**Hand-over after the visit: take-off for a flat screen printer**

The customer prints on card and film. An operator now lifts each wet sheet off the printer's table and lays it on a dryer's belt. They want a floor-standing, single-axis take-off gantry to do this. We expect to sell 50 a year.

**Work**
- Payload 1 kg. Formats A5 to B4, long side across the travel. The sheet lies flat on the table with wet ink on top, so only its 30 mm border may be touched.
- Move 650 mm, top speed 1.5 m/s, each crossing within 1 s. The lay-down point changes with the job.
- Raise the sheet at least 25 mm to clear the table's stops.

**Fit**
- Table and belt are level, 880 to 960 mm above the floor depending on the site. This is set once, at installation.
- The sheet's centre lies 380 to 440 mm ahead of the middle of our floor strip, which is 450 mm deep.
- The pick-up point is 400 mm inside the printer, with 300 mm of headroom above the sheet.
- The dryer's belt leads off to the front, so the space beyond it is free.
- Length, including everything that moves, under 2.4 m; height under 1.6 m; mass under 150 kg. No separate cabinet.

**Site**
- 230 V single-phase, 450 W running load; air at 5 bar. Paper dust, no solvent vapour.
- Service from the aisle behind.
- Stop category 1 to EN 60204-1, two channels, linked with the printer's stop. The line has a fence.

**Cost:** €5,000 to build.

**Maker:** a mid-sized machine builder with machining, sheet-metal, welding and assembly shops. Its suppliers offer castings, extrusions, mouldings, forgings, gears, coatings and electronics.

# The design

**What the crossing and the stop demand**

1. **Speed and force.** At 1.5 m/s and 5 m/s², 650 mm takes 0.65/1.5 + 1.5/5 = 0.73 s. I estimate the moving mass, with payload and turning parts, at 12.4 kg. It needs 12.4 × 5 = 62 N plus friction. The harder case is a stop from full speed: ½ × 12.4 × 1.5² = 14 J.

**Reaching into the printer from behind it**

2. **A straight axis behind the line.** A swing arm is cheaper, but with its pivot 420 mm behind the sheet and points 650 mm apart it turns the sheet by 2 × atan(325/420) = 75°, so it needs a wrist as well. A portal across the line needs feet outside our strip. I choose a beam behind the line, with a carriage plate that reaches forward.

3. **A slim arm along the travel.** The carriage bears valves and a cable mast, too tall for the printer. The gripper therefore hangs 914 mm to the carriage's left, on a 50 × 25 × 2 aluminium tube. The highest tube loop on the arm is about 272 mm above the sheet. The offset also keeps the carriage almost wholly on the right half of the beam, so the electrics fit over the left half and no cabinet is needed.

4. **Arm stiffness.** From clamp edge to lift is 871 mm. With I = 90,100 mm⁴, 1 kg bends the tube by 9.8 × 871³/(3 × 69,000 × 90,100) = 0.35 mm. Twist in the carriage plate adds to this and is to be measured.

**Driving 800 mm without a long screw**

5. **Belt and servo.** An air cylinder with fixed stops does not suit changing lay-down points. A screw of 20 mm lead would have to turn at 4,500 rpm, too fast for a slender screw a metre long. A toothed belt, 25 wide with steel cords, runs on 30-tooth pulleys of 5 mm pitch. Through a 5:1 reducer, one motor turn moves the carriage 30 mm, so 3,000 rpm gives 1.5 m/s.

6. **Motor.** The 400 W servo gives 1.27 N m rated and 3.8 N m peak. At 90% efficiency that is 239 N and 716 N at the belt. As 716 N would slacken the belt and overload the buffers, the driver's torque limit is set to 2.5 N m, for running and for the quick stop. That drives with 716 × 2.5/3.8 = 471 N and, since the reducer's friction helps in braking, stops with up to 471/0.9² = 582 N. Even in braking at the motor's own peak, reducer torque is 3.8 × 5/0.9 = 21 N m against 30. An in-line motor, 98 long, would leave only 37 mm for a reducer across the cover, so the motor stands upright on a right-angle unit.

7. **Belt tension.** Each run is set to 500 N. A normal start takes at most 62 N from the slack run. An emergency stop near the left end takes 582 × 2,925/3,880 = 439 N, so the run stays taut; without the torque limit it would lose 667 N and go loose. With the mains cut, the motor's dynamic brake works outside that limit, so tooth grip is to be tested then as well as in an emergency stop. The drive pulley pulls its shaft with 1,000 N at rest and up to about 1,300 N in an emergency stop. An outboard bearing takes two thirds of this, 870 N against a rating of 4.3 kN, and leaves 430 N to the reducer, which is bought for 500 N. The idler's two bearings share up to 1,530 N, against 5.6 kN each.

8. **End of travel.** The motor stops 14 J in 14/471 = 30 mm; the limit switches trip 40 mm before the buffers. The 10 mm between the two pass in 6.7 ms at full speed, so a slower signal ends in the buffer; this is to be tested. That leaves 720 of the 800 mm for work. The buffers are rated 23 J. If the motor still pushes into a buffer, the energy is 14 + 471 × 0.016 = 21.5 J; without the torque limit it would be 14 + 716 × 0.016 = 25 J, too much for them. The 1.5 J to spare rests on my estimated mass, so the moving parts must be weighed before release.

**Keeping the overhung carriage square**

9. **Rails.** Two size 15 rails lie 60 apart, with blocks 68 apart along them. At peak braking (582/12.4 = 47 m/s²), belt, plate and arm together yaw the carriage with about 200 N m. The two front blocks, which fit their channel closely, take this at 200/0.068 = 2.9 kN each, against a rating of 11.4 kN. A buffer strike pushes harder, with 21.5/0.016 = 1,340 N on average; the blocks' load at its peak is still to be worked out. End wipers deal with paper dust.

10. **Beam.** A 100 × 40 × 5 steel tube is welded to a 6 mm bed plate. Two flat bars on the tube are milled after welding, so both rail seats come from one set-up and weld distortion is cut away. This costs less than a two-metre plate machined all over. Windows in the bed save about 4 kg.

**One machine for every table height**

11. **Stands.** Each has two 60 × 40 × 3 posts on a foot 390 deep. A stop pushes with 582 N about a metre above the floor, so the feet are anchored rather than trusted to weight.

12. **Height.** Slots give 55 mm, and tapped rows 44 mm apart extend this to 99. Eight M10 bolts hold the brackets. A jack screw would be idle after installation, so the bed is set on a hoist.

**Holding a wet sheet by its border**

13. **Suction.** Fingers cannot get under a flat sheet. Four 25 mm cups hold 17 N each, 68 N in all. At 5 m/s² and a friction of 0.5 the sheet needs 9.8 + 5/0.5 = 20 N. Cup centres adjust from 80 to 276 mm along the travel and from 170 to 370 across it.

14. **Lift and reach.** A twin-rod air cylinder, 16 bore and 30 stroke, cannot turn and gives 151 N at 5 bar. The arm slides 80 mm along slots; a key keeps it square while it is set.

**Electrics, lines and stopping**

15. **Box.** A welded box sits under the cover's roof, shut off from the belt, with its lid to the rear aisle. It stays on the bed when the cover lifts off. Screws at the cover's front would be out of reach from the aisle, so its front legs drop into grooves in two lugs, and three screws at the rear draw it tight.

16. **Lines.** One air hose and one control cable run through an 18-link chain. Valves and ejector ride on the carriage, which keeps the vacuum line short. The lines hang from the cover's roof, so plug and hose must be parted before it is lifted, and the keypad's plug and the cover's earth wire freed behind the lid. A screwed hatch in its rear wall, over an opening of 120 × 98, lets a hand in; the plug's ring lies 115 mm to the side and 123 mm in.

17. **Stop.** Both stop circuits feed a safety relay. It brakes the motor and vents the lift at once, then removes motor torque 0.2 s later. With two contacts the gantry's button would not halt the printer, so it has four, and two of them lie in the printer's own stop circuit. Two channels each way take 2 × 2 × 2 = 8 cores; the lead and its plug have 12, which leaves four for the printer's signals.

**Making 50 a year**

- Stands, brackets, bed, box and cover: laser-cut sheet and sawn tube, folded where needed, welded and coated. No tooling to pay off.
- Drive mounts and arm blocks: milled from bar or plate, with related seats cut in one set-up.
- Idler shaft, spacer, bushes and cup stems: turned.
- Rails, servo, reducer, pulleys, belt, cylinder, chain and electrical units: bought. The control board is our own, made by an electronics supplier.

**Assembly and service**

1. Bolt brackets to stands and bed to brackets.
2. Fit rails, blocks, buffers, switches, drive and idler.
3. Lay the belt, clamp it, fit the carriage and tension the belt through the rear window.
4. Wire the box on the bench and screw it down.
5. Lower the cover into its lugs and on to its ledges and screw it down from behind; connect its earth wire, the keypad and the chain's lines, and close lid and hatch.
6. Fit valves, mast, chain, arm, lift and cups. Set the driver's torque limit. Test earth, leaks, limits and stops.

**Check against the brief**

- Payload 1 kg: met by calculation; grip on each card and film to be tested.
- A5 to B4: met. Centres needed run from 118 × 180 to 220 × 323 mm. Touching only the 30 mm border: to be tested, as a 25 mm cup leaves just 2.5 mm each side for setting and for the sheet's position.
- Travel 650 mm: met, 720. Speed 1.5 m/s: met. Crossing 1 s: met, 0.73 s.
- Lift 25 mm: not shown. The cups rise 30, but thin film sags between them; its sag must be worked out, and more than 5 mm calls for a longer stroke.
- Height 880 to 960: met, 870 to 969 with the cups down.
- Sheet centre 380 to 440: met, 370 to 450. Strip 450: met, 390.
- Reach 400 and headroom 300: met, 854 to the carriage's edge and about 272 as drawn; the tube loops are to be measured once fitted.
- Length 2.4 m: met, about 2.1. Height 1.6 m: met, about 1.4 at the top setting.
- Mass 150 kg: adding up the pieces gives about 130. Under the limit; to be weighed.
- No separate cabinet: met.
- Rear service: missed in part. The electrics, the stop button, the belt's tension, the cover's screws and, through their hatch, the chain's plug and hose are reached from behind, but the limit switches, the valves, the ejector and the gripper are at the front. The switches can stay: with the cover off they lie 100 + 65 = 165 mm in from the bed's rear edge, within reach over the beam. Valves and ejector, up to 100 + 267 = 367 mm in, are reached over the cover. The gripper has to hang in front: may it be serviced inside the fence, with the line locked off?
- 230 V: met. 450 W running: to be tested; a normal start takes up to 62 × 1.5 = 93 W at the belt, plus friction and losses. Air at 5 bar: met.
- Stop category 1, two channels: provided; to be tested. The printer's stop also halts the gantry, and the gantry's button halts the printer.
- €5,000: not costed; the parts list must be priced first. Bought drive parts, untooled sheet metal and the welded bed serve it.

**Trade-offs still open**

- The open front relies on the line's fence and lets dust in. Does the fence close off the whole travel? The box's louvres also need filter mats, which aren't in the model yet.
- An emergency stop can drop the sheet, and the vented lift sinks. May this happen over the printer's table? If not, the lift needs a rod lock, and the cups a softer stop with the vacuum kept on.
- Spare cups and plugged tubes hang below the gripper as delivered and must be tied up before work.

We need your answers on the gripper, the fence and the dropped sheet before we release the gantry.

design.py (build123d, millimetres) builds the pieces and their assembly, and ends with product, the parts list, where each made piece names the folder of its shop programs. Its other words: bodies: what moves as one, the first standing still; joins: how the copies of a body hold; joints: a tree, each at 0 in the pose drawn; holds_by: the pair that keeps a setting, or hand, or load; stops: copies that meet at the end of a range; loops: pins that close a linkage; couples: gears, screws, belts and cables; cables: drawn only; order: each copy with the way it comes from, and how far; show: about six seconds of the product at work; stands: false if it is held, hung or bolted down; limp: a chain's hinge; carries: the load of its use; yearly: how many are made in a year; spec: the ratings, loads, sizes and flows of such a product; drives: what moves each axis; tools: tool points with their payload; unit: two parts of one bought reducer or screw. Part 1 of 4:

FILE: design.py
"""Single-axis sheet take-off gantry on two stands: belt-driven carriage, air lift and suction cups."""
import math
from collections import namedtuple

from build123d import *


G18 = 9.728  # G1/8 pipe thread, ISO 228
PITCH = {2: 0.4, 3: 0.5, 4: 0.7, 5: 0.8, 6: 1, 8: 1.25, 10: 1.5, G18: 0.907}
LEAD_IN, TONGUE_LEAD_IN = 0.4, 1  # chamfers on bores, and on forks and tongues
RIGHT, LEFT, REAR, FRONT, UP, DOWN = (1, 0, 0), (-1, 0, 0), (0, 1, 0), (0, -1, 0), (0, 0, 1), (0, 0, -1)
Holes = namedtuple("Holes", "kind d depth along at blind", defaults=[False])  # kind: cut, drill, sink, ream or tap

# Stands; x counts outward from the face that the height bracket bears on
STAND_MID, STAND_GAP = 102, 1164
FOOT_L, FOOT_W, FOOT_T, FOOT_R, FOOT_X = 390, 140, 8, 15, 75
ANCHOR_D, ANCHOR_PITCH = 14, 168  # for M12 floor anchors
POST_W, POST_D, POST_TOP, POST_Y = 60, 40, 825, 120
POST_WALL, POST_R, CAP_T = 3, 6, 4
POST_L = POST_TOP - CAP_T - FOOT_T
VENT_D = 5  # vents the closed tubes while they are welded
GUSSET_W, GUSSET_H, GUSSET_T, GUSSET_TIP = 70, 195, 6, 4
CROSSBAR_W, CROSSBAR_H, CROSSBAR_WALL, CROSSBAR_R, CROSSBAR_Z = 30, 40, 3, 4.5, 285
CROSSBAR_L = 2 * POST_Y - POST_D
CLAMP_W, CLAMP_H, CLAMP_T = 270, 250, 10
POST_X = CLAMP_T + POST_W / 2
BOLT_Y, BOLT_Z, BOLT_PITCH = 74, 758, 88

# Height brackets
BED_Z = 960
BRACKET_W, BRACKET_L, BRACKET_H, BRACKET_LEG, BRACKET_T, BRACKET_TOP_T = 200, 208, 337, 25, 5, 8
BRACKET_NOSE, BRACKET_KNEE = 16, 100
BRACKET_Z = BED_Z - BRACKET_TOP_T
HEIGHT_SLOT_W, HEIGHT_TRAVEL, HEIGHT_SLOT_Z = 11, 55, 753
RIB_T, RIB_L, RIB_Y = 6, 170, 9  # on both sides of each bolt, so that it cannot crush the leg
BED_SCREW_X, BED_SCREW_Y = 60, 78

# Bed and guides
BED_L, BED_W, BED_T, BED_CORNER = 1980, 200, 6, (950, 72)
BED_WINDOWS, BED_WINDOW_W = ((-880, -500), (-250, 90), (115, 455), (705, 920)), 70  # under the beam
DECK_Z = BED_Z + BED_T
BEAM_X0, BEAM_X1, BEAM_Y, BEAM_W, BEAM_H, BEAM_WALL, BEAM_R = -905, 945, -15, 100, 40, 5, 8  # section
BEAM_TOP, BEAM_FRONT = DECK_Z + BEAM_H, BEAM_Y - BEAM_W / 2
RAIL_PAD_L, RAIL_PAD_W, RAIL_PAD_T, RAIL_PAD_BAR = 1440, 25, 6, 8  # flat bars on the beam, milled after welding
SEAT_W, SEAT_DEPTH = 16, 3  # each rail lies against the front shoulder of its seat
RAIL_L, RAIL_X, RAIL_GAUGE, RAIL_PITCH, RAIL_HOLES = 1420, 210, 60, 60, 24
RAIL_W, RAIL_H, RAIL_WAIST, RAIL_SINK = 15, 15, 11, 5.3  # size 15 profile rail, ISO 12090-1
BLOCK_L, BLOCK_STEEL, BLOCK_W, BLOCK_H, BLOCK_GAP, BLOCK_HOLES, BLOCK_PITCH = 61.4, 39.4, 34, 28, 4.3, 26, 68
RAIL_Z = BEAM_TOP + RAIL_PAD_T - SEAT_DEPTH
TRAVEL = (-225, 575)  # from buffer to buffer: the chain's length sets the left end, a finger's room at the cover's edge the right
OVERRUN = 40  # from a limit switch to its buffer; the motor stops the 14 J of full speed in 30
BUFFER_D, BUFFER_END_D, BUFFER_H, BUFFER_FLOOR = 32, 26, 32, 4  # hollow elastomer damper, rated 23 J in 16
STOP_L, STOP_W, STOP_H, STOP_FOOT, STOP_FOOT_T, STOP_SCREW_XS = 20, 24, 52, 60, 15, (22, 36, 50)  # the ball blocks straddle its foot

# Belt drive; each run is tensioned to 500 N (19 Hz on the lower run)
BELT_PITCH, BELT_W, BELT_Y, BELT_BACK, BELT_LAND, BELT_TOOTH = 5, 25, 65, 1.13, 0.57, 2  # HTD 5M, ISO 13050
TEETH, RATIO = 30, 5
PITCH_R = TEETH * BELT_PITCH / (2 * math.pi)
PULLEY_D, PULLEY_FACE, PULLEY_FLANGE_D, PULLEY_W = 46.6, 27, 51, 30
DRIVE_X, IDLER_X, AXLE_Z = -950, 915, 1002
MOTOR_W, MOTOR_L, MOTOR_FLANGE_T, MOTOR_PILOT, MOTOR_PCD, SHAFT_D = 60, 98, 7, 50, 70, 14  # 60 mm servo flange
REDUCER_Y, REDUCER_BACK, REDUCER_UP, REDUCER_PILOT, REDUCER_PCD, REDUCER_SHAFT = 37, 77, 60, 40, 52, 35
KEY_W, KEY_L, KEY_Y = 5, 20, 23  # DIN 6885 A
HUB_SCREW_AT = (3, 10.5, 48)
MOUNT_W, MOUNT_T, MOUNT_TOP, MOUNT_SCREW_X, MOUNT_DOWEL_X, MOUNT_SINK = 76, 12, 36, 30, 10, 5.5
OUTBOARD_BORE, OUTBOARD_D, OUTBOARD_W, OUTBOARD_RING = 25, 37, 7, 28.8  # 6805 on the pulley's hub: takes two thirds of the belt's pull
OUTBOARD_GAP, OUTBOARD_T, OUTBOARD_H, OUTBOARD_SINK = 1, 10, 60, 2
OUTBOARD_SEAT_D, OUTBOARD_SEAT_DEPTH = OUTBOARD_D + 0.01, OUTBOARD_W + OUTBOARD_GAP  # H7: the outer ring floats, as the reducer locates the shaft
OUTBOARD_Y = BELT_Y + PULLEY_W / 2 + OUTBOARD_GAP
SLEEVE_X, SLEEVE_D, SLEEVE_BORE, SLEEVE_SINK = 31.5, 9.9, 5.5, 2
SLEEVE_L = OUTBOARD_Y - REDUCER_Y - MOUNT_T + SLEEVE_SINK
BEARING_BORE, BEARING_D, BEARING_W, BEARING_RING = 15, 32, 9, 20.4  # 6002
PRESS = 0.01  # of a k5 seat in a bearing
FORK_W, FORK_CHEEK, FORK_BACK, FORK_NOSE, FORK_TOP, FORK_SCREW_XS, FORK_TRAVEL = 54, 10, 42, 26, 27, (-36, 20), 10
FORK_BRIDGE, FORK_BRIDGE_H = 12, 30  # takes the jack screw, and keeps fingers out of the nip
FORK_DOWEL_XS, FORK_GUIDE_W, FORK_GUIDE_H = (-22, 6), 5.03, 6.5  # two dowels in a groove keep the fork square to the belt
CHEEK_Y = (FORK_W - FORK_CHEEK) / 2
AXLE_HOLE, AXLE_D, AXLE_HEAD_D, AXLE_HEAD_L, AXLE_TAIL, AXLE_CHAMFER = 12, 11.98, 16, 3, 3, 0.5
AXLE_GRIP = FORK_W - AXLE_HEAD_L + 0.1
CIRCLIP_GROOVE_D, CIRCLIP_GROOVE_W = 11.5, 1.1  # DIN 471
SPACER_D, SPACER_BORE, SPACER_L = 19.5, 15.2, PULLEY_W - 2 * BEARING_W
IDLER_WASHER_L, IDLER_WASHER_NECK = 1.9, BEARING_W + 3  # its neck is pressed through the bearing, and centres the spacer
LUG_X, LUG_T, LUG_LEG, LUG_HALF = 848, 12, 14, 10
HOOD_L, HOOD_H, HOOD_GAP, HOOD_SCREW_XS = 58, 60, 2, (-7, -21)  # x counts from the end of what the hood lies on; the carriage never comes so far

# Cover
COVER_L, COVER_W, COVER_H, COVER_T, COVER_R, COVER_Z = 2000, 200, 170, 1.5, 3, 1000
COVER_TOP = COVER_Z + COVER_H
OPENING_L, OPENING_H = 1840, 120
COVER_REAR_H = 155  # short enough to pass under the brake's ram
COVER_PLAY = 1  # room at the belt guard as the cover goes on; its screws draw it against its lugs' lips, then spring the rear wall in (10 N each)
GUARD_X0, GUARD_X1, GUARD_T, GUARD_H, GUARD_Y = -905, 868, 4, 67, COVER_W / 2 - COVER_T - COVER_PLAY  # closes the gap behind the belt
SPANNER_X, SPANNER_Z, SPANNER_W, SPANNER_H = LUG_X - 11, 992, 28, 34  # lets a spanner tension the belt with the cover on
HATCH_L, HATCH_H, HATCH_SCREW_X = 58, 42, 22  # shuts that window
PLUG_WINDOW_L, PLUG_WINDOW_H = 120, 98  # lets a hand in from the rear to the chain's plug and hose
PLUG_HATCH_X, PLUG_HATCH_Z, PLUG_HATCH_L, PLUG_HATCH_H, PLUG_HATCH_SCREW_X = 92, 1097, 150, 118, 67.5
COVER_SCREW_Z, COVER_FRONT_XS, COVER_REAR_XS, COVER_SLOT = 1026, (-958, 958), (90, 435, 780), 3
COVER_LUG_W, COVER_LUG_H, COVER_LUG_T, COVER_LUG_LEAD = 18, 76, 10, 4  # the cover's front legs stand on their steps
COVER_LIP_T, COVER_LIP_H, COVER_LIP_PLAY = 5, 12, 0.5  # in front of those legs, in place of screws
LEDGE_XS, LEDGE_L, LEDGE_H, LEDGE_T = (-905, 10, 780), 50, 15, 3  # the cover's rear wall and the rear panel stand on them
LEDGE_Z = COVER_TOP - COVER_REAR_H
END_PANEL_W, END_PANEL_H, END_PANEL_T = 160, 128, 1
KEYPAD_L, KEYPAD_W, KEYPAD_T, KEYPAD_X, KEYPAD_Y, KEYPAD_TAIL = 220, 100, 1.2, -860, 40, 95
KEY_XS, KEY_ROW, START_KEY_D, START_KEY_H = (-75, -25, 25, 75), -15, 16, 7
WINDOW_XS, WINDOW_H = (-903, 11), 158  # at the rear, round the rear panel; open below, so that the cover lifts off
SADDLE_XS = (100, 290, 470)  # clips under the roof; the last grips the lines at the chain's fixed end
GROMMET_HOLE, GROMMET_BORE, GROMMET_D = 20, 15, 25

# Electrics: a welded box under the cover's roof, above the belt, with its lid and its switches at the rear
SHEET_T, BOX_T, PANEL_T, CLINCH_HOLE, LOCK_WASHER_T, TERMINAL_T, MAINS_PLUG_L = 2, 1.5, 3, 5.4, 0.5, 0.75, 53
BOX_X0, BOX_X1, BOX_Y, BOX_POST_H, BOX_POST_XS, BOX_TOP = -900, -92, -62, 30, (-860, -130), COVER_TOP - COVER_T - 2
BOX_Z, WALL_Y, PANEL_Y = BEAM_TOP + BOX_POST_H, BOX_Y + BOX_T, GUARD_Y + PANEL_T
PANEL_X1, PANEL_TOP, PANEL_SCREW_XS = 8, 1156, (-860, -500, -130)
LID_X, LID_Z, LID_L, LID_H, ACCESS_L, ACCESS_H = -440, 1096, 682, 120, 652, 104
LID_END_SCREW_X, LID_TAB_X, LID_TAB_Z, LID_TAB_W = 335, 145, 49, 18
LOUVRE_Z, LOUVRE_PITCH, LOUVRES = 26, 20, 32  # air comes in by the lower row and leaves by the upper
MAINS_X, HOST_X, GLAND_Z, MAIN_SWITCH_X, BUTTON_X, BUTTON_Z = -876, -846, 1062, -868, -806, 1122  # the reset button is under the stop button
AIR_X, AIR_Z, REGULATOR_X, DUMP_Y, DUMP_T = -76, 1115, -18, 40, 22
MOTOR_EYE, DUMP_EYE, FLOOR_EYE, CHAIN_SOCKET = (22, 1137), (5, 1145), (-800, -20), (-23, 1141)  # y and z in the end walls, x and y in the floor
EARTH_X = -765
DRIVER_X, DRIVER_Z, DRIVER_L, DRIVER_W, DRIVER_H, DRIVER_STUD_X, DRIVER_EAR_T = -675, 1082, 150, 130, 40, 83, 2
BOARD_X, BOARD_Z, BOARD_L, BOARD_W, BOARD_T, BOARD_EDGE, STANDOFF_D, STANDOFF_H = -198, 1097, 160, 100, 1.6, 5, 4.2, 10
BOARD_TERMINALS = {"supply": (-58, -1), "drive": (-26, -1), "carriage": (38, -1), "frame": (-38, 1), "keypad": (38, 1),
                   "dump valve": (60, 1)}  # x, upper or lower edge
BOARD_TERMINAL_Y = BOARD_W / 2 - 6
DIN_X, DIN_Z, DIN_L, DIN_H, DIN_STUD_X, DIN_CLAMP_X, DIN_DEPTH = -434, 1103, 300, 7.5, 143, 129, 85  # TH 35-7.5, EN 60715
DIN_UNITS = {"Earth block": (-110, 30, 50), "Breaker": (-77, 36, 70), "Mains filter": (-44, 30, 70), "Power supply": (-4, 40, 100),
             "Safety relay": (32.5, 22.5, 95), "Terminals": (87.5, 75, 50)}  # x along the rail, width, height
MIDDLE_SWITCH_X, SWITCH_Z, SWITCH_EARS = 710, 1010, 9.5
SWITCH_PLATE_X0, SWITCH_PLATE_L, SWITCH_PLATE_H, SWITCH_PLATE_T, SWITCH_PLATE_TOP = -15, 58, 34, 3, 8
SWITCH_SLOT_DROP, SWITCH_SCREW_XS = 19, (10, 24)
CLIP_XS, CLIP_Z, CLIP_D, CLIP_EAR = (-600, -100, 622), 984, 7, 7.5

# Carriage
CAR_X, CAR_W, CAR_T, CAR_R, CAR_Y0, CAR_Y1 = 250, 120, 20, 8, -580, 90
BLOCK_SEAT_WS, BLOCK_SEAT_DEPTH = (BLOCK_W + 0.04, BLOCK_W + 1), 4  # the front blocks fit their channel, which takes the yaw
CAR_Z = RAIL_Z + BLOCK_H - BLOCK_SEAT_DEPTH
CAR_TOP = CAR_Z + CAR_T
CAR_SLOT_X, CAR_SLOT_W = 32, 9
ARM_SLOT, TIE_SLOT = (-475, -395), (-375, -165)  # the arm is set to the printer's table along the first; the lines are tied to the second
CAR_EYE_X, CAR_EYE_Y, CAR_EYE_D = 22, -538, 20
BLOCK_SINK, BELT_SINK = 4.5, 5.5
JAW_X, JAW_L, JAW_W, JAW_T, JAW_SCREW_X, JAW_SCREW_Y, JAW_GROOVE_W, JAW_GROOVE_H = 230, 39.6, 48, 10, 10, 18, 3, 2.2
JAW_PITCH = 8 * BELT_PITCH
PAD_T = 6
FLAG_Y, FLAG_T, FLAG_W, FLAG_H, FLAG_FOOT, FLAG_FOOT_H, FLAG_TOP, FLAG_SCREW_YS = -77, 2.5, 19, 50, 31, 24, 1058, (-101, -89)
FLAG_BACK, FLAG_BLADE_H = 22, 22  # the blade is wider than the overrun, so a limit switch stays tripped at the buffer
CAR_SIDE = CAR_X + CAR_W / 2
SWITCH_XS = (CAR_SIDE - FLAG_BACK + TRAVEL[0] + OVERRUN, MIDDLE_SWITCH_X, CAR_SIDE + FLAG_W + TRAVEL[1] - OVERRUN)
MAST_Y, MAST_W, MAST_T, MAST_Z, MAST_H = -142, 60, 6, 1069, 247
MAST_BLOCK_L, MAST_BLOCK_T, MAST_BLOCK_H, MAST_BLOCK_SCREW_Y, MAST_SCREW_Y, MAST_SCREW_Z = 74, 12, 36, 20, 16, 1080
HANGER_SCREWS = ((-146, 1272), (-129, 1280))  # y, z
HANGER_Y, HANGER_L, HANGER_T, HANGER_H = -122, 64, 12, 26
RELIEF_D, RELIEF_Z, RELIEF_SLOPE = 12, 1270, 35  # the clip that holds the lines where they leave the chain
FIN_X, FIN_Y, FIN_L, FIN_H, FIN_FOOT = 238, -195, 120, 49, 32
ISLAND_Y, EJECTOR_Y, VALVE_Z = -163, -226, 1080
JUNCTION_X, JUNCTION_Y, JUNCTION_L, JUNCTION_W, JUNCTION_PITCH = 202, -195, 100, 18, 13

# Cable chain
LINKS, LINK_P, LINK_H, LINK_W, LINK_WALL, LINK_PIN, LINK_BEND = 18, 35, 26, 36, 2, 6, 36
CHAIN_Y, CHAIN_FOOT, CHAIN_HEAD, CHAIN_LEAN = -79, (565, 1186), (315, 1306), 8.5  # the end pivots' x and z; slope of the upper run
CHAIN_EYE_X = 556  # where the lines come up through the cover
CHAIN_FOOT_SCREWS, CHAIN_HEAD_SCREWS = ((-17, 26), (6, 26)), ((11, -25), (11, -36))
HANGER_TOP = CHAIN_HEAD[1] - LINK_H / 2 - LINK_WALL

# Arm
ARM_X0, ARM_L, ARM_Y, ARM_W, ARM_H, ARM_WALL = -630, 990, -450, 25, 50, 2
ARM_Z, ARM_TOP = CAR_TOP + ARM_H / 2, CAR_TOP + ARM_H
CORE_W, CORE_H = ARM_W - 2 * ARM_WALL - 0.4, ARM_H - 2 * ARM_WALL - 0.4  # what slides into the tube
ROOT_X, ROOT_L, ROOT_T, ROOT_H, ROOT_LIP, ROOT_CHAMFER = 257, 100, 25, 66, 18, 2
ROOT_SCREW_XS, ROOT_SCREW_Z = (-24, 8, 40), 13
KEYWAY_W, KEYWAY_DEPTH, GUIDE_KEY_W, GUIDE_KEY_L, GUIDE_KEY_H = 12, 3, 11.97, 90, 6  # keeps the arm square while its reach is set
GUIDE_KEY_SCREW_YS, GUIDE_KEY_SINK, GUIDE_GROOVE_DEPTH = (6.5, 18.5), 4.5, 6.5
TIP_T, TIP_W, TIP_H, TIP_DROP, TONGUE_L, TONGUE_SCREW_XS = 22, 64, 84, 5, 36, (10, 26)
MANIFOLD_X, MANIFOLD_L, MANIFOLD_W, MANIFOLD_H, PORTS, PORT_PITCH = -293, 190, 20, 26, 12, 14
GALLERY_D, GALLERY_Z, MANIFOLD_SCREW_X, MANIFOLD_EYE_X = 8.8, 16, 56, 84

# Lift and gripper
LIFT_T, LIFT_W, LIFT_H, LIFT_Z, LIFT_PORT_ZS = 24, 75, 103, 1031, (96, 42)
STROKE, LIFT_BORE, LIFT_ROD, LIFT_ROD_Y, LIFT_SCREW_Y, LIFT_SCREW_ZS, LIFT_SINK = 30, 16, 8, 17, 26, (10, 40), 4.5
LIFT_SPARE_ZS = (88, 54)  # unused fixing holes: through its side, and in its front
LIFT_X = ARM_X0 - TIP_T - LIFT_T / 2
YOKE_T, YOKE_GAP, YOKE_SCREW_Y = 8, 1, 8
SPREADER_L, SPREADER_W, SPREADER_T, SPREADER_SLOT = 300, 36, 10, (40, 138)
SPREADER_Z = LIFT_Z - YOKE_GAP - YOKE_T - SPREADER_T
BAR_L, BAR_W, BAR_T, BAR_SLOT_W, BAR_SLOT, BAR_MID_SLOT, BAR_SWING = 394, 25, 10, 8.5, (85, 185), 60, 12
BAR_Z = SPREADER_Z - BAR_T
BAR_SETS, CUP_SETS = ((-132, -42), (88, 15)), (-185, 115)  # as set by hand: each bar's bolt and its shift on it; the cups along a bar
STEM_D, STEM_PITCH, STEM_L, STEM_COLLAR_D, STEM_COLLAR_L, STEM_RELIEF_D, STEM_RELIEF_L, STEM_DROP = 8, 1, 29, 11, 5, 6.6, 2, 12
STEM_BORE, STEM_CHAMFER = 4.2, 0.7
CUP_D, CUP_H, HEX_H, BARB_L, THIN_NUT_H = 25, 20, 3, 7, 4
HOST_PLUG_AT = (-599, -116, 497)
MAINS_PLUG_AT, MAINS_PLUG_WAY = (-682, 58, 19.75), (3, -4, 0)  # on the floor beside the left stand


# Features that many pieces share

def block(x0, x1, y0, y1, z0, z1, mode=Mode.ADD):
    with Locations(((x0 + x1) / 2, (y0 + y1) / 2, (z0 + z1) / 2)):
        Box(abs(x1 - x0), abs(y1 - y0), abs(z1 - z0), mode=mode)


def aim(at, way, x=None):
    """The place at a point whose z axis points the given way."""
    return Location(Plane(origin=at, z_dir=way, x_dir=x))


def rod(d, length, along, *at, mode=Mode.ADD):
    with Locations(*[aim(p, along) for p in at]):
        Cylinder(d / 2, length, align=(Align.CENTER, Align.CENTER, Align.MIN), mode=mode)


def bore(d, length, along, *at):
    rod(d, length, along, *at, mode=Mode.SUBTRACT)


def drilled_depth(h):
    return h.depth + {"tap": 3 * PITCH.get(h.d, 0), "ream": 1}.get(h.kind, 0) * h.blind


def drilled_size(h):
    return round(20 * (h.d - {"tap": PITCH.get(h.d, 0), "ream": 0.2}.get(h.kind, 0))) / 20


def drill(table):
    for h in table:
        bore(h.d, h.depth, h.along, *h.at)
        if drilled_depth(h) > h.depth:
            bore(drilled_size(h), drilled_depth(h), h.along, *h.at)
        if h.kind == "ream":
            with Locations(*[aim(p, h.along) for p in h.at]):
                Cone(h.d / 2 + LEAD_IN, h.d / 2 - LEAD_IN, 2 * LEAD_IN, align=(Align.CENTER, Align.CENTER, Align.MIN), mode=Mode.SUBTRACT)


def slots(plane, travel, width, depth, *at, angle=0):
    with BuildSketch(plane) as cut:
        with Locations(*at):
            SlotCenterToCenter(travel, width, rotation=angle)
    extrude(cut.sketch, amount=depth, mode=Mode.SUBTRACT)


def prism(plane, depth, *corners, mode=Mode.ADD):
    with BuildSketch(plane) as outline:
        Polygon(*corners, align=None)
    extrude(outline.sketch, amount=depth, dir=plane.z_dir, mode=mode)


def plate(plane, w, h, r, depth, mode=Mode.ADD):
    with BuildSketch(plane) as outline:
        RectangleRounded(w, h, r)
    extrude(outline.sketch, amount=depth, mode=mode)


def groove(plane, length, width, depth):
    """A groove with lead-ins along the plane's z; its mouth lies on the plane's x, and it goes in along y."""
    half = [(width / 2 + LEAD_IN, 0), (width / 2, LEAD_IN), (width / 2, depth)]
    prism(plane, length, *half, *[(-x, y) for x, y in reversed(half)], mode=Mode.SUBTRACT)


def hexagon(flats, z0, z1, mode=Mode.ADD, turn=0):
    with BuildSketch(Plane.XY.offset(z0)) as outline:
        RegularPolygon(flats / 2, 6, major_radius=False, rotation=turn)
    extrude(outline.sketch, amount=z1 - z0, mode=mode)


def turned(*corners, mode=Mode.ADD):
    """Revolves an outline of (radius, z) about z."""
    with BuildSketch(Plane.XZ) as outline:
        Polygon(*corners, align=None)
    revolve(outline.sketch, Axis.Z, mode=mode)


def folded(plane, length, t, *corners, r=None):
    """Sheet folded along a line through the middle of its thickness; the inner radius is r, or one thickness."""
    with BuildSketch(plane) as section:
        with BuildLine():
            FilletPolyline(*corners, radius=(r or t) + t / 2)
        trace(line_width=t)
    extrude(section.sketch, amount=length, dir=plane.z_dir)


def grid(xs, ys, zs):
    return [(x, y, z) for x in xs for y in ys for z in zs]


def both(half, middle=0):
    return (middle - half, middle + half)


def moved(points, by):
    return [tuple(Vector(p) + Vector(by)) for p in points]


# Standard parts

def make_cap_screw(d, length):
    head, key = {3: (5.5, 2.5), 4: (7, 3), 5: (8.5, 4), 6: (10, 5), 8: (13, 6), 10: (16, 8)}[d]
    with BuildPart() as p:
        turned((0, -length), (d / 2 - 0.4, -length), (d / 2, 0.4 - length), (d / 2, 0), (head / 2, 0), (head / 2, 0.9 * d), (0.45 * head, d), (0, d))
        hexagon(key, 0.45 * d, d, Mode.SUBTRACT)
    return p.part


def make_button_screw(d, length):
    head, key = {3: (5.7, 2), 4: (7.6, 2.5), 5: (9.5, 3), 8: (14, 5)}[d]
    with BuildPart() as p:
        with BuildSketch(Plane.XZ):
            with BuildLine():
                Polyline((0.65 * key, 0.55 * d), (0, 0.55 * d), (0, -length), (d / 2, -length), (d / 2, 0), (head / 2, 0), (head / 2, 0.08 * d))
                RadiusArc((head / 2, 0.08 * d), (0.65 * key, 0.55 * d), -0.6 * head)
            make_face()
        revolve(axis=Axis.Z)
        hexagon(key, 0.2 * d, d, Mode.SUBTRACT)
    return p.part


def make_hexagon_bolt(d, length, flats, head):
    with BuildPart() as p:
        hexagon(flats, 0, head)
        rod(d, length, DOWN, (0, 0, 0))
    return p.part


def make_flange_bolt():
    with BuildPart() as p:
        turned((0, -16), (2.5, -16), (2.5, 0), (5.9, 0), (5.9, 1), (3.5, 2), (0, 2))
        hexagon(8, 1, 5.4)
    return p.part


def make_set_screw(d, length):
    with BuildPart() as p:
        rod(d, length, DOWN, (0, 0, 0))
        hexagon(d / 2, -0.4 * length, 0, Mode.SUBTRACT)
    return p.part


def make_nut(d, flats, height):
    with BuildPart() as p:
        hexagon(flats, 0, height)
        bore(d, height, UP, (0, 0, 0))
    return p.part


def make_lock_nut():
    with BuildPart() as p:
        hexagon(13, 0, 6.8)
        turned((0, 6.8), (6.1, 6.8), (5.2, 9.2), (0, 9.2))
        bore(8, 9.2, UP, (0, 0, 0))
    return p.part


def make_clinch_stud():
    with BuildPart() as p:
        rod(4, 8, UP, (0, 0, 0))
    return p.part


def make_ring(inside, outside, height):
    with BuildPart() as p:
        rod(outside, height, UP, (0, 0, 0))
        bore(inside, height, UP, (0, 0, 0))
    return p.part


def make_dowel():
    with BuildPart() as p:
        rod(5, 12, UP, (0, 0, 0))
        chamfer(p.edges().filter_by(GeomType.CIRCLE), 0.5)
    return p.part


def make_clinch_nut():
    with BuildPart() as p:
        turned((2, -0.9), (2.7, -0.9), (2.7, 0), (3.95, 0), (3.95, 2), (2, 2))
    return p.part


def make_circlip():
    r = CIRCLIP_GROOVE_D / 2
    with BuildPart() as p:
        rod(2 * r + 2.9, 1, UP, (0, 0.36, 0))
        block(-5, 5, -8.4, -3.5, 0, 1)
        bore(2 * r, 1, UP, (0, 0, 0))
        block(-1.65, 1.65, -9, 0, 0, 1, Mode.SUBTRACT)
        bore(1.7, 1, UP, *grid(both(3.35), [-6.6], [0]))
    return p.part


def make_grommet(sheet):
    with BuildPart() as p:
        r0, r1, r2 = GROMMET_BORE / 2, GROMMET_HOLE / 2, GROMMET_D / 2
        turned((r0, 2), (r2, 2), (r2, 0), (r1, 0), (r1, -sheet), (r2, -sheet), (r2, -sheet - 2), (r0, -sheet - 2))
        fillet([edge for edge in p.edges().filter_by(GeomType.CIRCLE) if edge.radius > r1 + 1], 0.8)
        fillet([edge for edge in p.edges().filter_by(GeomType.CIRCLE) if edge.radius < r0 + 1], 0.4)
    return p.part


# Stands

def make_foot():
    with BuildPart() as p:
        plate(Plane.XY, FOOT_W, FOOT_L, FOOT_R, FOOT_T)
        bore(ANCHOR_D, FOOT_T, UP, *grid([0], (-ANCHOR_PITCH, 0, ANCHOR_PITCH), [0]))
        bore(2 * VENT_D, FOOT_T, UP, *grid([POST_X - FOOT_X], both(POST_Y), [0]))
    return p.part


def make_post():
    with BuildPart() as p:
        plate(Plane.XY, POST_W, POST_D, POST_R, POST_L)
        plate(Plane.XY, POST_W - 2 * POST_WALL, POST_D - 2 * POST_WALL, POST_R - POST_WALL, POST_L, Mode.SUBTRACT)
    return p.part


def make_post_cap():
    with BuildPart() as p:
        plate(Plane.XY, POST_W, POST_D, POST_R, CAP_T)
    return p.part


def make_gusset():
    with BuildPart() as p:
        prism(Plane.XZ.offset(-GUSSET_T / 2), GUSSET_T, (0, 0), (GUSSET_W, 0), (GUSSET_W, GUSSET_TIP), (GUSSET_TIP, GUSSET_H), (0, GUSSET_H))
    return p.part


CROSSBAR_HOLES = [Holes("drill", VENT_D, CROSSBAR_WALL, UP, [(0, 0, -CROSSBAR_H / 2)])]


def make_crossbar():
    end = Plane.XZ.offset(-CROSSBAR_L / 2)
    with BuildPart() as p:
        plate(end, CROSSBAR_W, CROSSBAR_H, CROSSBAR_R, CROSSBAR_L)
        plate(end, CROSSBAR_W - 2 * CROSSBAR_WALL, CROSSBAR_H - 2 * CROSSBAR_WALL, CROSSBAR_R - CROSSBAR_WALL, CROSSBAR_L, Mode.SUBTRACT)
        drill(CROSSBAR_HOLES)
    return p.part


# Rows at half the bolts' pitch add 44 to the 55 that the slots give
CLAMP_HOLES = [Holes("tap", 10, CLAMP_T, RIGHT, grid([0], both(BOLT_Y), [BOLT_Z - POST_TOP - k * BOLT_PITCH / 2 for k in range(4)]))]


def make_clamp_plate():
    with BuildPart() as p:
        block(0, CLAMP_T, *both(CLAMP_W / 2), -CLAMP_H, 0)
        drill(CLAMP_HOLES)
    return p.part


# Height brackets

def make_bracket_cheek():
    with BuildPart() as p:
        prism(Plane.XZ.offset(-BRACKET_T / 2), BRACKET_T, (0, 0), (-BRACKET_L, 0), (-BRACKET_L, -BRACKET_NOSE),
              (-BRACKET_LEG, -BRACKET_KNEE), (-BRACKET_LEG, -BRACKET_H), (0, -BRACKET_H))
    return p.part


def make_slot_plate():
    with BuildPart() as p:
        block(0, BRACKET_T, *both(BRACKET_W / 2 - BRACKET_T), -BRACKET_H, 0)
        centres = [(y, HEIGHT_SLOT_Z - BRACKET_Z - drop) for y in (-BOLT_Y, 0, BOLT_Y) for drop in (0, BOLT_PITCH)]
        slots(Plane.YZ, HEIGHT_TRAVEL, HEIGHT_SLOT_W, BRACKET_T, *centres, angle=90)
    return p.part


def make_bracket_rib():
    with BuildPart() as p:
        block(BRACKET_T - BRACKET_LEG, -BRACKET_T, *both(RIB_T / 2), *both(RIB_L / 2))
    return p.part


BRACKET_TOP_HOLES = [Holes("tap", 8, BRACKET_TOP_T, DOWN, grid(both(BED_SCREW_X, -BRACKET_L / 2), both(BED_SCREW_Y), [BRACKET_TOP_T]))]


def make_bracket_top():
    with BuildPart() as p:
        block(-BRACKET_L, 0, *both(BRACKET_W / 2), 0, BRACKET_TOP_T)
        drill(BRACKET_TOP_HOLES)
    return p.part


# Bed

BED_SCREW_XS = [STAND_MID + side * (STAND_GAP / 2 + x) for side in (1, -1) for x in both(BED_SCREW_X, -BRACKET_L / 2)]
MOUNT_SCREWS = grid(both(MOUNT_SCREW_X, DRIVE_X), [REDUCER_Y + MOUNT_T / 2], [0])
MOUNT_DOWELS = grid(both(MOUNT_DOWEL_X, DRIVE_X), [REDUCER_Y + MOUNT_T / 2], [BED_T])
FORK_SCREWS = grid([IDLER_X + x for x in FORK_SCREW_XS], both(CHEEK_Y, BELT_Y), [0])
DOWELS = MOUNT_DOWELS + grid([IDLER_X + x for x in FORK_DOWEL_XS], [BELT_Y + CHEEK_Y], [BED_T])
BED_HOLES = [
    Holes("cut", 9, BED_T, UP, grid(BED_SCREW_XS, both(BED_SCREW_Y), [0])),
    Holes("cut", 6.6, BED_T, UP, MOUNT_SCREWS),
    Holes("ream", 4.98, BED_T, DOWN, DOWELS),  # an undersize reamer: the dowels are pressed in
]


def make_bed_plate():
    with BuildPart() as p:
        plate(Plane.XY, BED_L, BED_W, 2, BED_T)
        block(BED_CORNER[0], BED_L, BED_CORNER[1], BED_W, 0, BED_T, Mode.SUBTRACT)
        for x0, x1 in BED_WINDOWS:
            plate(Plane(((x0 + x1) / 2, BEAM_Y, 0)), x1 - x0, BED_WINDOW_W, 15, BED_T, Mode.SUBTRACT)
        slots(Plane.XY, FORK_TRAVEL, 6, BED_T, *FORK_SCREWS)
        drill(BED_HOLES)
    return p.part


RAIL_SCREW_XS = [RAIL_PITCH * (k - (RAIL_HOLES - 1) / 2) for k in range(RAIL_HOLES)]
STOP_XS = [CAR_X + end + side * (CAR_W / 2 + BUFFER_H) for end, side in zip(TRAVEL, (-1, 1))]
RAIL_SCREWS = grid([RAIL_X + x for x in RAIL_SCREW_XS], both(RAIL_GAUGE / 2), [0])
STOP_SCREWS = [(x + side * dx, 0, 0) for x, side in zip(STOP_XS, (1, -1)) for dx in STOP_SCREW_XS]
BOX_POSTS = grid(BOX_POST_XS, [0], [0])
SWITCH_PLATE_SCREWS = grid([x + dx for x in SWITCH_XS for dx in SWITCH_SCREW_XS], [-BEAM_W / 2], [SWITCH_Z - SWITCH_SLOT_DROP - BEAM_TOP])
CLIP_SCREWS = grid(CLIP_XS, [-BEAM_W / 2], [CLIP_Z + CLIP_D / 2 + CLIP_EAR - BEAM_TOP])
BEAM_HOLES = [
    Holes("tap", 4, BEAM_WALL, DOWN, RAIL_SCREWS + [(EARTH_X, 0, 0)]),
    Holes("tap", 5, BEAM_WALL, DOWN, STOP_SCREWS + BOX_POSTS),
    Holes("tap", 4, BEAM_WALL, REAR, SWITCH_PLATE_SCREWS + CLIP_SCREWS),
]


def make_beam():
    end = Plane.YZ.shift_origin((0, 0, -BEAM_H / 2)).offset(BEAM_X0)
    with BuildPart() as p:
        plate(end, BEAM_W, BEAM_H, BEAM_R, BEAM_X1 - BEAM_X0)
        plate(end, BEAM_W - 2 * BEAM_WALL, BEAM_H - 2 * BEAM_WALL, BEAM_R - BEAM_WALL, BEAM_X1 - BEAM_X0, Mode.SUBTRACT)
        drill(BEAM_HOLES)
    return p.part


RAIL_SEAT = (-RAIL_PAD_L / 2, -RAIL_W / 2, RAIL_PAD_T - SEAT_DEPTH), (RAIL_PAD_L / 2, SEAT_W - RAIL_W / 2, RAIL_PAD_T)
RAIL_PAD_HOLES = [Holes("drill", 4.5, RAIL_PAD_T - SEAT_DEPTH, DOWN, grid(RAIL_SCREW_XS, [0], [RAIL_PAD_T - SEAT_DEPTH]))]


def make_rail_pad():
    with BuildPart() as p:
        block(*both(RAIL_PAD_L / 2), *both(RAIL_PAD_W / 2), 0, RAIL_PAD_T)
        block(*[end for ends in zip(*RAIL_SEAT) for end in ends], Mode.SUBTRACT)
        drill(RAIL_PAD_HOLES)
    return p.part


def rail_section(length, play=0.0, mode=Mode.ADD):
    wide, waist = RAIL_W / 2 + play, RAIL_WAIST / 2 + play
    half = [(wide, 0), (wide, 5 + play), (waist, 7 + play), (waist, 9.5 - play), (wide, 11.5 - play), (wide, RAIL_H - 1 + play), (wide - 1, RAIL_H + play)]
    prism(Plane.YZ.offset(-length / 2), length, *half, *[(-y, z) for y, z in reversed(half)], mode=mode)


def make_rail():
    with BuildPart() as p:
        rail_section(RAIL_L)
        bore(4.5, RAIL_H, DOWN, *grid(RAIL_SCREW_XS, [0], [RAIL_H]))
        bore(7.5, RAIL_SINK, DOWN, *grid(RAIL_SCREW_XS, [0], [RAIL_H]))
    return p.part


BALL_BLOCK_THREADS = [Holes("tap", 4, 5, DOWN, grid(both(BLOCK_HOLES / 2), both(BLOCK_HOLES / 2), [BLOCK_H]), True)]


def make_ball_block():
    with BuildPart() as p:
        block(*both(BLOCK_STEEL / 2), *both(BLOCK_W / 2), BLOCK_GAP, BLOCK_H)
        block(*both(BLOCK_L / 2), *both(BLOCK_W / 2 - 0.5), BLOCK_GAP, BLOCK_H - 4)  # return caps and wipers
        rail_section(BLOCK_L, 0.03, Mode.SUBTRACT)
        drill(BALL_BLOCK_THREADS)
    return p.part


BUFFER_Z = CAR_Z + CAR_T / 2
STOP_HOLES = [
    Holes("drill", 5.5, STOP_FOOT_T, UP, grid(STOP_SCREW_XS, [0], [0])),
    Holes("tap", 6, STOP_L, RIGHT, [(-STOP_L, 0, BUFFER_Z - BEAM_TOP)]),
]


def make_buffer_block():
    with BuildPart() as p:
        block(-STOP_L, 0, *both(STOP_W / 2), 0, STOP_H)
        block(0, STOP_FOOT, *both(STOP_W / 2), 0, STOP_FOOT_T)
        drill(STOP_HOLES)
    return p.part


def make_buffer_stud():
    with BuildPart() as p:
        turned((0, -9), (3, -9), (3, 0), (4, 0), (4, BUFFER_FLOOR), (6.5, BUFFER_FLOOR), (6.5, BUFFER_FLOOR + 5), (0, BUFFER_FLOOR + 5))
        hexagon(4, BUFFER_FLOOR + 2, BUFFER_FLOOR + 5, Mode.SUBTRACT)
    return p.part


def make_buffer():
    end = BUFFER_END_D / 2
    with BuildPart() as p:
        with BuildSketch(Plane.XZ):
            with BuildLine():
                Polyline((end, BUFFER_H), (8.5, BUFFER_H), (8.5, BUFFER_FLOOR), (4, BUFFER_FLOOR), (4, 0), (end, 0))
                ThreePointArc((end, 0), (BUFFER_D / 2, BUFFER_H / 2), (end, BUFFER_H))
            make_face()
        revolve(axis=Axis.Z)
    return p.part


# Drive

REDUCER_BOLTS = both(REDUCER_PCD / 2 * math.cos(math.radians(45)))
MOTOR_BOLTS = both(MOTOR_PCD / 2 * math.cos(math.radians(45)))
SLEEVE_SEATS = grid(both(SLEEVE_X), [MOUNT_T], [0])
MOUNT_HOLES = [
    Holes("drill", 5.5, MOUNT_T, FRONT, grid(REDUCER_BOLTS, [MOUNT_T], REDUCER_BOLTS)),
    Holes("sink", 10, MOUNT_SINK, FRONT, grid(REDUCER_BOLTS, [MOUNT_T], REDUCER_BOLTS), True),
    Holes("tap", 6, 13, UP, grid(both(MOUNT_SCREW_X), [MOUNT_T / 2], [DECK_Z - AXLE_Z]), True),
    Holes("ream", 5, 7, UP, grid(both(MOUNT_DOWEL_X), [MOUNT_T / 2], [DECK_Z - AXLE_Z]), True),
    Holes("tap", 4, 7.5, DOWN, grid([-MOUNT_W / 2 - x for x in HOOD_SCREW_XS], [MOUNT_T / 2], [MOUNT_TOP]), True),
    Holes("sink", 10, SLEEVE_SINK, FRONT, SLEEVE_SEATS, True),
    Holes("tap", 5, MOUNT_T - SLEEVE_SINK, FRONT, moved(SLEEVE_SEATS, (0, -SLEEVE_SINK, 0))),
]


def make_motor_bracket():
    with BuildPart() as p:
        block(*both(MOUNT_W / 2), 0, MOUNT_T, DECK_Z - AXLE_Z, MOUNT_TOP)
        bore(REDUCER_PILOT, MOUNT_T, REAR, (0, 0, 0))  # H7, on the reducer's h7 pilot
        chamfer(p.edges().filter_by(GeomType.CIRCLE), LEAD_IN)
        drill(MOUNT_HOLES)
    return p.part


OUTBOARD_HOLES = [
    Holes("drill", SLEEVE_BORE, OUTBOARD_T, REAR, grid(both(SLEEVE_X), [0], [0])),
    Holes("sink", 10, OUTBOARD_SINK, FRONT, grid(both(SLEEVE_X), [OUTBOARD_T], [0]), True),
]


def make_bearing_plate():
    """It slides over the bearing and covers the hub's keyed bore. It is pushed against the belt's pull and screwed tight before the belt is tensioned."""
    with BuildPart() as p:
        block(*both(MOUNT_W / 2), 0, OUTBOARD_T, *both(OUTBOARD_H / 2))
        bore(OUTBOARD_SEAT_D, OUTBOARD_SEAT_DEPTH, REAR, (0, 0, 0))
        chamfer(p.edges().filter_by(GeomType.CIRCLE).sort_by(Axis.Y)[0], LEAD_IN)
        drill(OUTBOARD_HOLES)
    return p.part


def make_bearing_sleeve():
    return bush(SLEEVE_BORE, SLEEVE_D, SLEEVE_L)


REDUCER_THREADS = [
    Holes("tap", 5, 11, FRONT, grid(REDUCER_BOLTS, [0], REDUCER_BOLTS)),
    Holes("tap", 5, 11, DOWN, moved(grid(MOTOR_BOLTS, MOTOR_BOLTS, [REDUCER_UP]), (0, -REDUCER_BACK, 0))),
]


def make_reducer():
    half = MOTOR_W / 2
    with BuildPart() as p:
        rod(MOTOR_W - 1, REDUCER_BACK - half, FRONT, (0, 0, 0))  # planetary stage
        plate(Plane((0, -REDUCER_BACK, -half)), MOTOR_W, MOTOR_W, 0.4, half + REDUCER_UP)  # bevel stage and motor adapter
        rod(REDUCER_PILOT - 0.03, 3, REAR, (0, 0, 0))
        bore(17.06, 20, FRONT, (0, 3, 0))
        bore(42, 20.1, FRONT, (0, -16.95, 0))
        bore(12.06, REDUCER_BACK - 26, FRONT, (0, -36, 0))
        bore(MOTOR_PILOT, 3.5, DOWN, (0, -REDUCER_BACK, REDUCER_UP))
        bore(32, 34.05, DOWN, (0, -REDUCER_BACK, REDUCER_UP))
        bore(10.06, REDUCER_UP, DOWN, (0, -REDUCER_BACK, REDUCER_UP))
        bore(8, half, RIGHT, Vector(HUB_SCREW_AT) - (0, REDUCER_BACK, 0))  # reaches the hub's screw
        drill(REDUCER_THREADS)
    return p.part


def make_reducer_output():
    with BuildPart() as p:
        rod(SHAFT_D, REDUCER_SHAFT, REAR, (0, 0, 0))
        chamfer(p.edges().sort_by(Axis.Y)[-1], 0.5)
        rod(17, 21, FRONT, (0, 4, 0))
        rod(40, 20, FRONT, (0, -17, 0))  # planet carrier
        rod(12, REDUCER_BACK - 28, FRONT, (0, -37, 0))
        slots(Plane.YZ.offset(SHAFT_D / 2 - 3), KEY_L - KEY_W, KEY_W, 3, (KEY_Y, 0))
    return p.part


HUB_THREADS = [Holes("tap", 4, 12, LEFT, [(-0.5, *HUB_SCREW_AT[1:])])]


def make_reducer_input():
    with BuildPart() as p:
        turned((0, 7), (5, 7), (5, 26), (15, 26), (15, 55), (SHAFT_D / 2, 55), (SHAFT_D / 2, 29), (0, 29))
        block(-0.5, 0.5, 0, 15, 39, 55, Mode.SUBTRACT)  # the slits that let the hub close on the motor's shaft
        block(-15, 15, 0, 15, 39, 40, Mode.SUBTRACT)
        bore(4.5, 3, LEFT, HUB_SCREW_AT)
        block(HUB_SCREW_AT[0], 15, 6.8, 15, 44, 52, Mode.SUBTRACT)
        drill(HUB_THREADS)
    return p.part


def make_key():
    with BuildPart() as p:
        with BuildSketch(Plane.YZ):
            SlotOverall(KEY_L, KEY_W)
        extrude(amount=KEY_W)
    return p.part


MOTOR_SOCKET_ZS = (66, 86)


def make_servo_motor():
    with BuildPart() as p:
        plate(Plane.XY, MOTOR_W, MOTOR_W, 4, 74)
        with Locations(*grid(both(MOTOR_W / 2), both(MOTOR_W / 2), [MOTOR_FLANGE_T])):
            Cylinder(13, MOTOR_L, align=(Align.CENTER, Align.CENTER, Align.MIN), mode=Mode.SUBTRACT)
        rod(56, MOTOR_L - 74, UP, (0, 0, 74))  # encoder
        rod(MOTOR_PILOT - 0.03, 3, DOWN, (0, 0, 0))
        for z in MOTOR_SOCKET_ZS:  # keyed sockets for power and encoder
            block(20, MOTOR_W / 2 + 10, -9, 9, z - 6, z + 6)
        bore(5.5, MOTOR_FLANGE_T, UP, *grid(MOTOR_BOLTS, MOTOR_BOLTS, [0]))
        bore(SHAFT_D + 0.06, 90, UP, (0, 0, -3))
        bore(31, 45.1, UP, (0, 0, 14.95))
    return p.part


def make_servo_rotor():
    with BuildPart() as p:
        rod(SHAFT_D, 115, UP, (0, 0, -30))
        rod(30, 45, UP, (0, 0, 15))
    return p.part


def pulley_blank():
    with BuildSketch() as wheel:
        Circle(PULLEY_D / 2)
        with PolarLocations(PULLEY_D / 2, TEETH):
            SlotOverall(4.4, 3.2, mode=Mode.SUBTRACT)
    extrude(wheel.sketch, amount=PULLEY_FACE / 2, both=True)
    rod(PULLEY_FLANGE_D, (PULLEY_W - PULLEY_FACE) / 2, UP, (0, 0, -PULLEY_W / 2), (0, 0, PULLEY_FACE / 2))


PULLEY_THREADS = [Holes("tap", 5, 15, RIGHT, [(9, 0, 0)]), Holes("tap", 5, 18, LEFT, [(-6, 0, 0)])]


def make_drive_pulley():
    with BuildPart() as p:
        pulley_blank()
        rod(OUTBOARD_BORE + 3, OUTBOARD_GAP, UP, (0, 0, PULLEY_W / 2))
        rod(OUTBOARD_BORE + PRESS, OUTBOARD_GAP + OUTBOARD_W, UP, (0, 0, PULLEY_W / 2))
        chamfer(p.edges().sort_by(Axis.Z)[-1], LEAD_IN)
        bore(SHAFT_D + 0.02, 2 * PULLEY_W, UP, (0, 0, -PULLEY_W))
        block(0, SHAFT_D / 2 + 2.3, *both(KEY_W / 2), *both(PULLEY_W), Mode.SUBTRACT)
        drill(PULLEY_THREADS)
    return p.part


def make_idler_pulley():
    with BuildPart() as p:
        pulley_blank()
        bore(BEARING_D - 3, PULLEY_W, UP, (0, 0, -PULLEY_W / 2))
        bore(BEARING_D - 0.02, BEARING_W, UP, (0, 0, -PULLEY_W / 2), (0, 0, SPACER_L / 2))  # N7
    return p.part


IDLER_BELT = IDLER_X - DRIVE_X


def belt_point(s, out):
    """The point s along the belt from the top of the drive pulley, and so far outside its pitch line."""
    half = IDLER_BELT + math.pi * PITCH_R
    turn = max(s % half - IDLER_BELT, 0) / PITCH_R
    x, z = min(s % half, IDLER_BELT) + (PITCH_R + out) * math.sin(turn), (PITCH_R + out) * math.cos(turn)
    return (x, -BELT_W / 2, z) if s < half else (IDLER_BELT - x, -BELT_W / 2, -z)


BELT_TEETH = 2 * IDLER_BELT // BELT_PITCH + TEETH


def make_belt():
    """A cut length of belt; its ends butt between the two clamps."""
    # It is toothed throughout; it is drawn closed, and plain where the clamps travel
    first, last = (JAW_X - DRIVE_X + end + side * JAW_PITCH for end, side in zip(TRAVEL, (-1, 1)))
    tooth = ((-1.45, 0), (-0.8, BELT_TOOTH), (0.8, BELT_TOOTH), (1.45, 0))
    teeth = [s for s in ((k + 0.5) * BELT_PITCH for k in range(BELT_TEETH)) if not first < s < last]
    inside = Wire.make_polygon([belt_point(s + u, -BELT_LAND - h) for s in teeth for u, h in tooth])
    with BuildPart() as p:
        with BuildSketch(Plane.XZ.offset(BELT_W / 2)) as back:
            with Locations((IDLER_BELT / 2, 0)):
                SlotCenterToCenter(IDLER_BELT, 2 * (PITCH_R + BELT_BACK))
        extrude(Face(back.sketch.wire(), [inside]), amount=BELT_W, dir=REAR, clean=False)
    return p.part


HOOD_SCREWS = grid(HOOD_SCREW_XS, [CHEEK_Y], [0])
FORK_GUIDE = grid((FORK_DOWEL_XS[0] - FORK_TRAVEL / 2, FORK_DOWEL_XS[1] + FORK_TRAVEL / 2), [CHEEK_Y], [DECK_Z - AXLE_Z])
FORK_HOLES = [
    Holes("tap", 4, 7.5, DOWN, moved(HOOD_SCREWS, (FORK_NOSE, 0, FORK_TOP)), True),
    Holes("sink", AXLE_HEAD_D + 1, AXLE_HEAD_L, REAR, [(0, -FORK_W / 2, 0)], True),
    Holes("ream", AXLE_HOLE, FORK_W - AXLE_HEAD_L, REAR, [(0, AXLE_HEAD_L - FORK_W / 2, 0)]),
    Holes("tap", 5, 12, UP, grid(FORK_SCREW_XS, both(CHEEK_Y), [DECK_Z - AXLE_Z]), True),
]


def make_idler_fork():
    gap = both(FORK_W / 2 - FORK_CHEEK)
    with BuildPart() as p:
        block(-FORK_BACK, FORK_NOSE, *both(FORK_W / 2), DECK_Z - AXLE_Z, FORK_TOP)
        block(FORK_BRIDGE - FORK_BACK, FORK_NOSE, *gap, DECK_Z - AXLE_Z, FORK_TOP, Mode.SUBTRACT)
        for side in (1, -1):  # the belt's runs pass over and under the bridge
            block(-FORK_BACK, FORK_NOSE, *gap, side * FORK_BRIDGE_H / 2, side * FORK_W, Mode.SUBTRACT)
        chamfer(p.edges().filter_by(Axis.Z).group_by(Axis.X)[-1].sort_by(Axis.Y)[1:3], TONGUE_LEAD_IN)
        start, end = map(Vector, FORK_GUIDE)
        slots(Plane((start + end) / 2), (end - start).length, FORK_GUIDE_W, FORK_GUIDE_H, (0, 0))
        drill(FORK_HOLES)
    return p.part

def make_idler_shaft():
    r, groove, end = AXLE_D / 2, CIRCLIP_GROOVE_D / 2, AXLE_GRIP + AXLE_TAIL
    with BuildPart() as p:
        turned((0, -AXLE_HEAD_L), (AXLE_HEAD_D / 2, -AXLE_HEAD_L), (AXLE_HEAD_D / 2, 0), (r, 0), (r, AXLE_GRIP), (groove, AXLE_GRIP),
               (groove, AXLE_GRIP + CIRCLIP_GROOVE_W), (r, AXLE_GRIP + CIRCLIP_GROOVE_W), (r, end - AXLE_CHAMFER), (r - AXLE_CHAMFER, end), (0, end))
    return p.part


def bush(inside, outside, length):
    with BuildPart() as p:
        turned((inside / 2, 0), (outside / 2, 0), (outside / 2, length), (inside / 2, length))
        chamfer(p.edges().group_by(Axis.Z)[-1], LEAD_IN)
    return p.part


def make_idler_spacer():
    return bush(SPACER_BORE, SPACER_D, SPACER_L)


def make_idler_washer():
    inside, neck, end = AXLE_HOLE / 2, (BEARING_BORE + PRESS) / 2, IDLER_WASHER_L + IDLER_WASHER_NECK
    with BuildPart() as p:
        turned((inside, 0), (SPACER_D / 2, 0), (SPACER_D / 2, IDLER_WASHER_L), (neck, IDLER_WASHER_L), (neck, end), (inside, end))
        chamfer(p.edges().group_by(Axis.Z)[-1], LEAD_IN)
    return p.part


LUG_HOLES = [Holes("tap", 8, LUG_T, RIGHT, [(0, 0, 0)])]


def make_jack_lug():
    y0, foot = BEAM_Y + BEAM_W / 2 - BELT_Y, DECK_Z - AXLE_Z
    with BuildPart() as p:
        prism(Plane.YZ, LUG_T, (y0, foot), (y0 + LUG_LEG, foot), (y0 + LUG_LEG, -LUG_HALF), (12, -LUG_HALF), (12, LUG_HALF), (y0, LUG_HALF))
        drill(LUG_HOLES)
    return p.part


def make_pulley_hood():
    m = SHEET_T / 2
    with BuildPart() as p:
        folded(Plane.XZ.offset(-FORK_W / 2), FORK_W, SHEET_T, (-HOOD_L, m), (HOOD_GAP + m, m), (HOOD_GAP + m, -HOOD_H))
        bore(4.5, SHEET_T, UP, *HOOD_SCREWS)
    return p.part


PANEL_SCREWS = grid(PANEL_SCREW_XS, [GUARD_Y], [COVER_SCREW_Z])
HATCH_SCREWS = grid(both(HATCH_SCREW_X, SPANNER_X), [GUARD_Y], [SPANNER_Z])
GUARD_AT = Vector(0, GUARD_Y, DECK_Z)
GUARD_HOLES = [Holes("tap", 4, GUARD_T, FRONT, moved(grid(COVER_REAR_XS, [GUARD_Y], [COVER_SCREW_Z]) + PANEL_SCREWS + HATCH_SCREWS, -GUARD_AT))]


def make_belt_guard():
    with BuildPart() as p:
        block(GUARD_X0, GUARD_X1, -GUARD_T, 0, 0, GUARD_H)
        fillet(p.edges().filter_by(Axis.Y).group_by(Axis.Z)[-1], 5)
        plate(Plane.XZ.shift_origin((SPANNER_X, 0, SPANNER_Z - DECK_Z)), SPANNER_W, SPANNER_H, 4, GUARD_T, Mode.SUBTRACT)
        drill(GUARD_HOLES)
    return p.part


def make_spanner_hatch():
    with BuildPart() as p:
        plate(Plane.XZ, HATCH_L, HATCH_H, 3, -COVER_T)
        bore(4.5, COVER_T, REAR, *grid(both(HATCH_SCREW_X), [0], [0]))
    return p.part
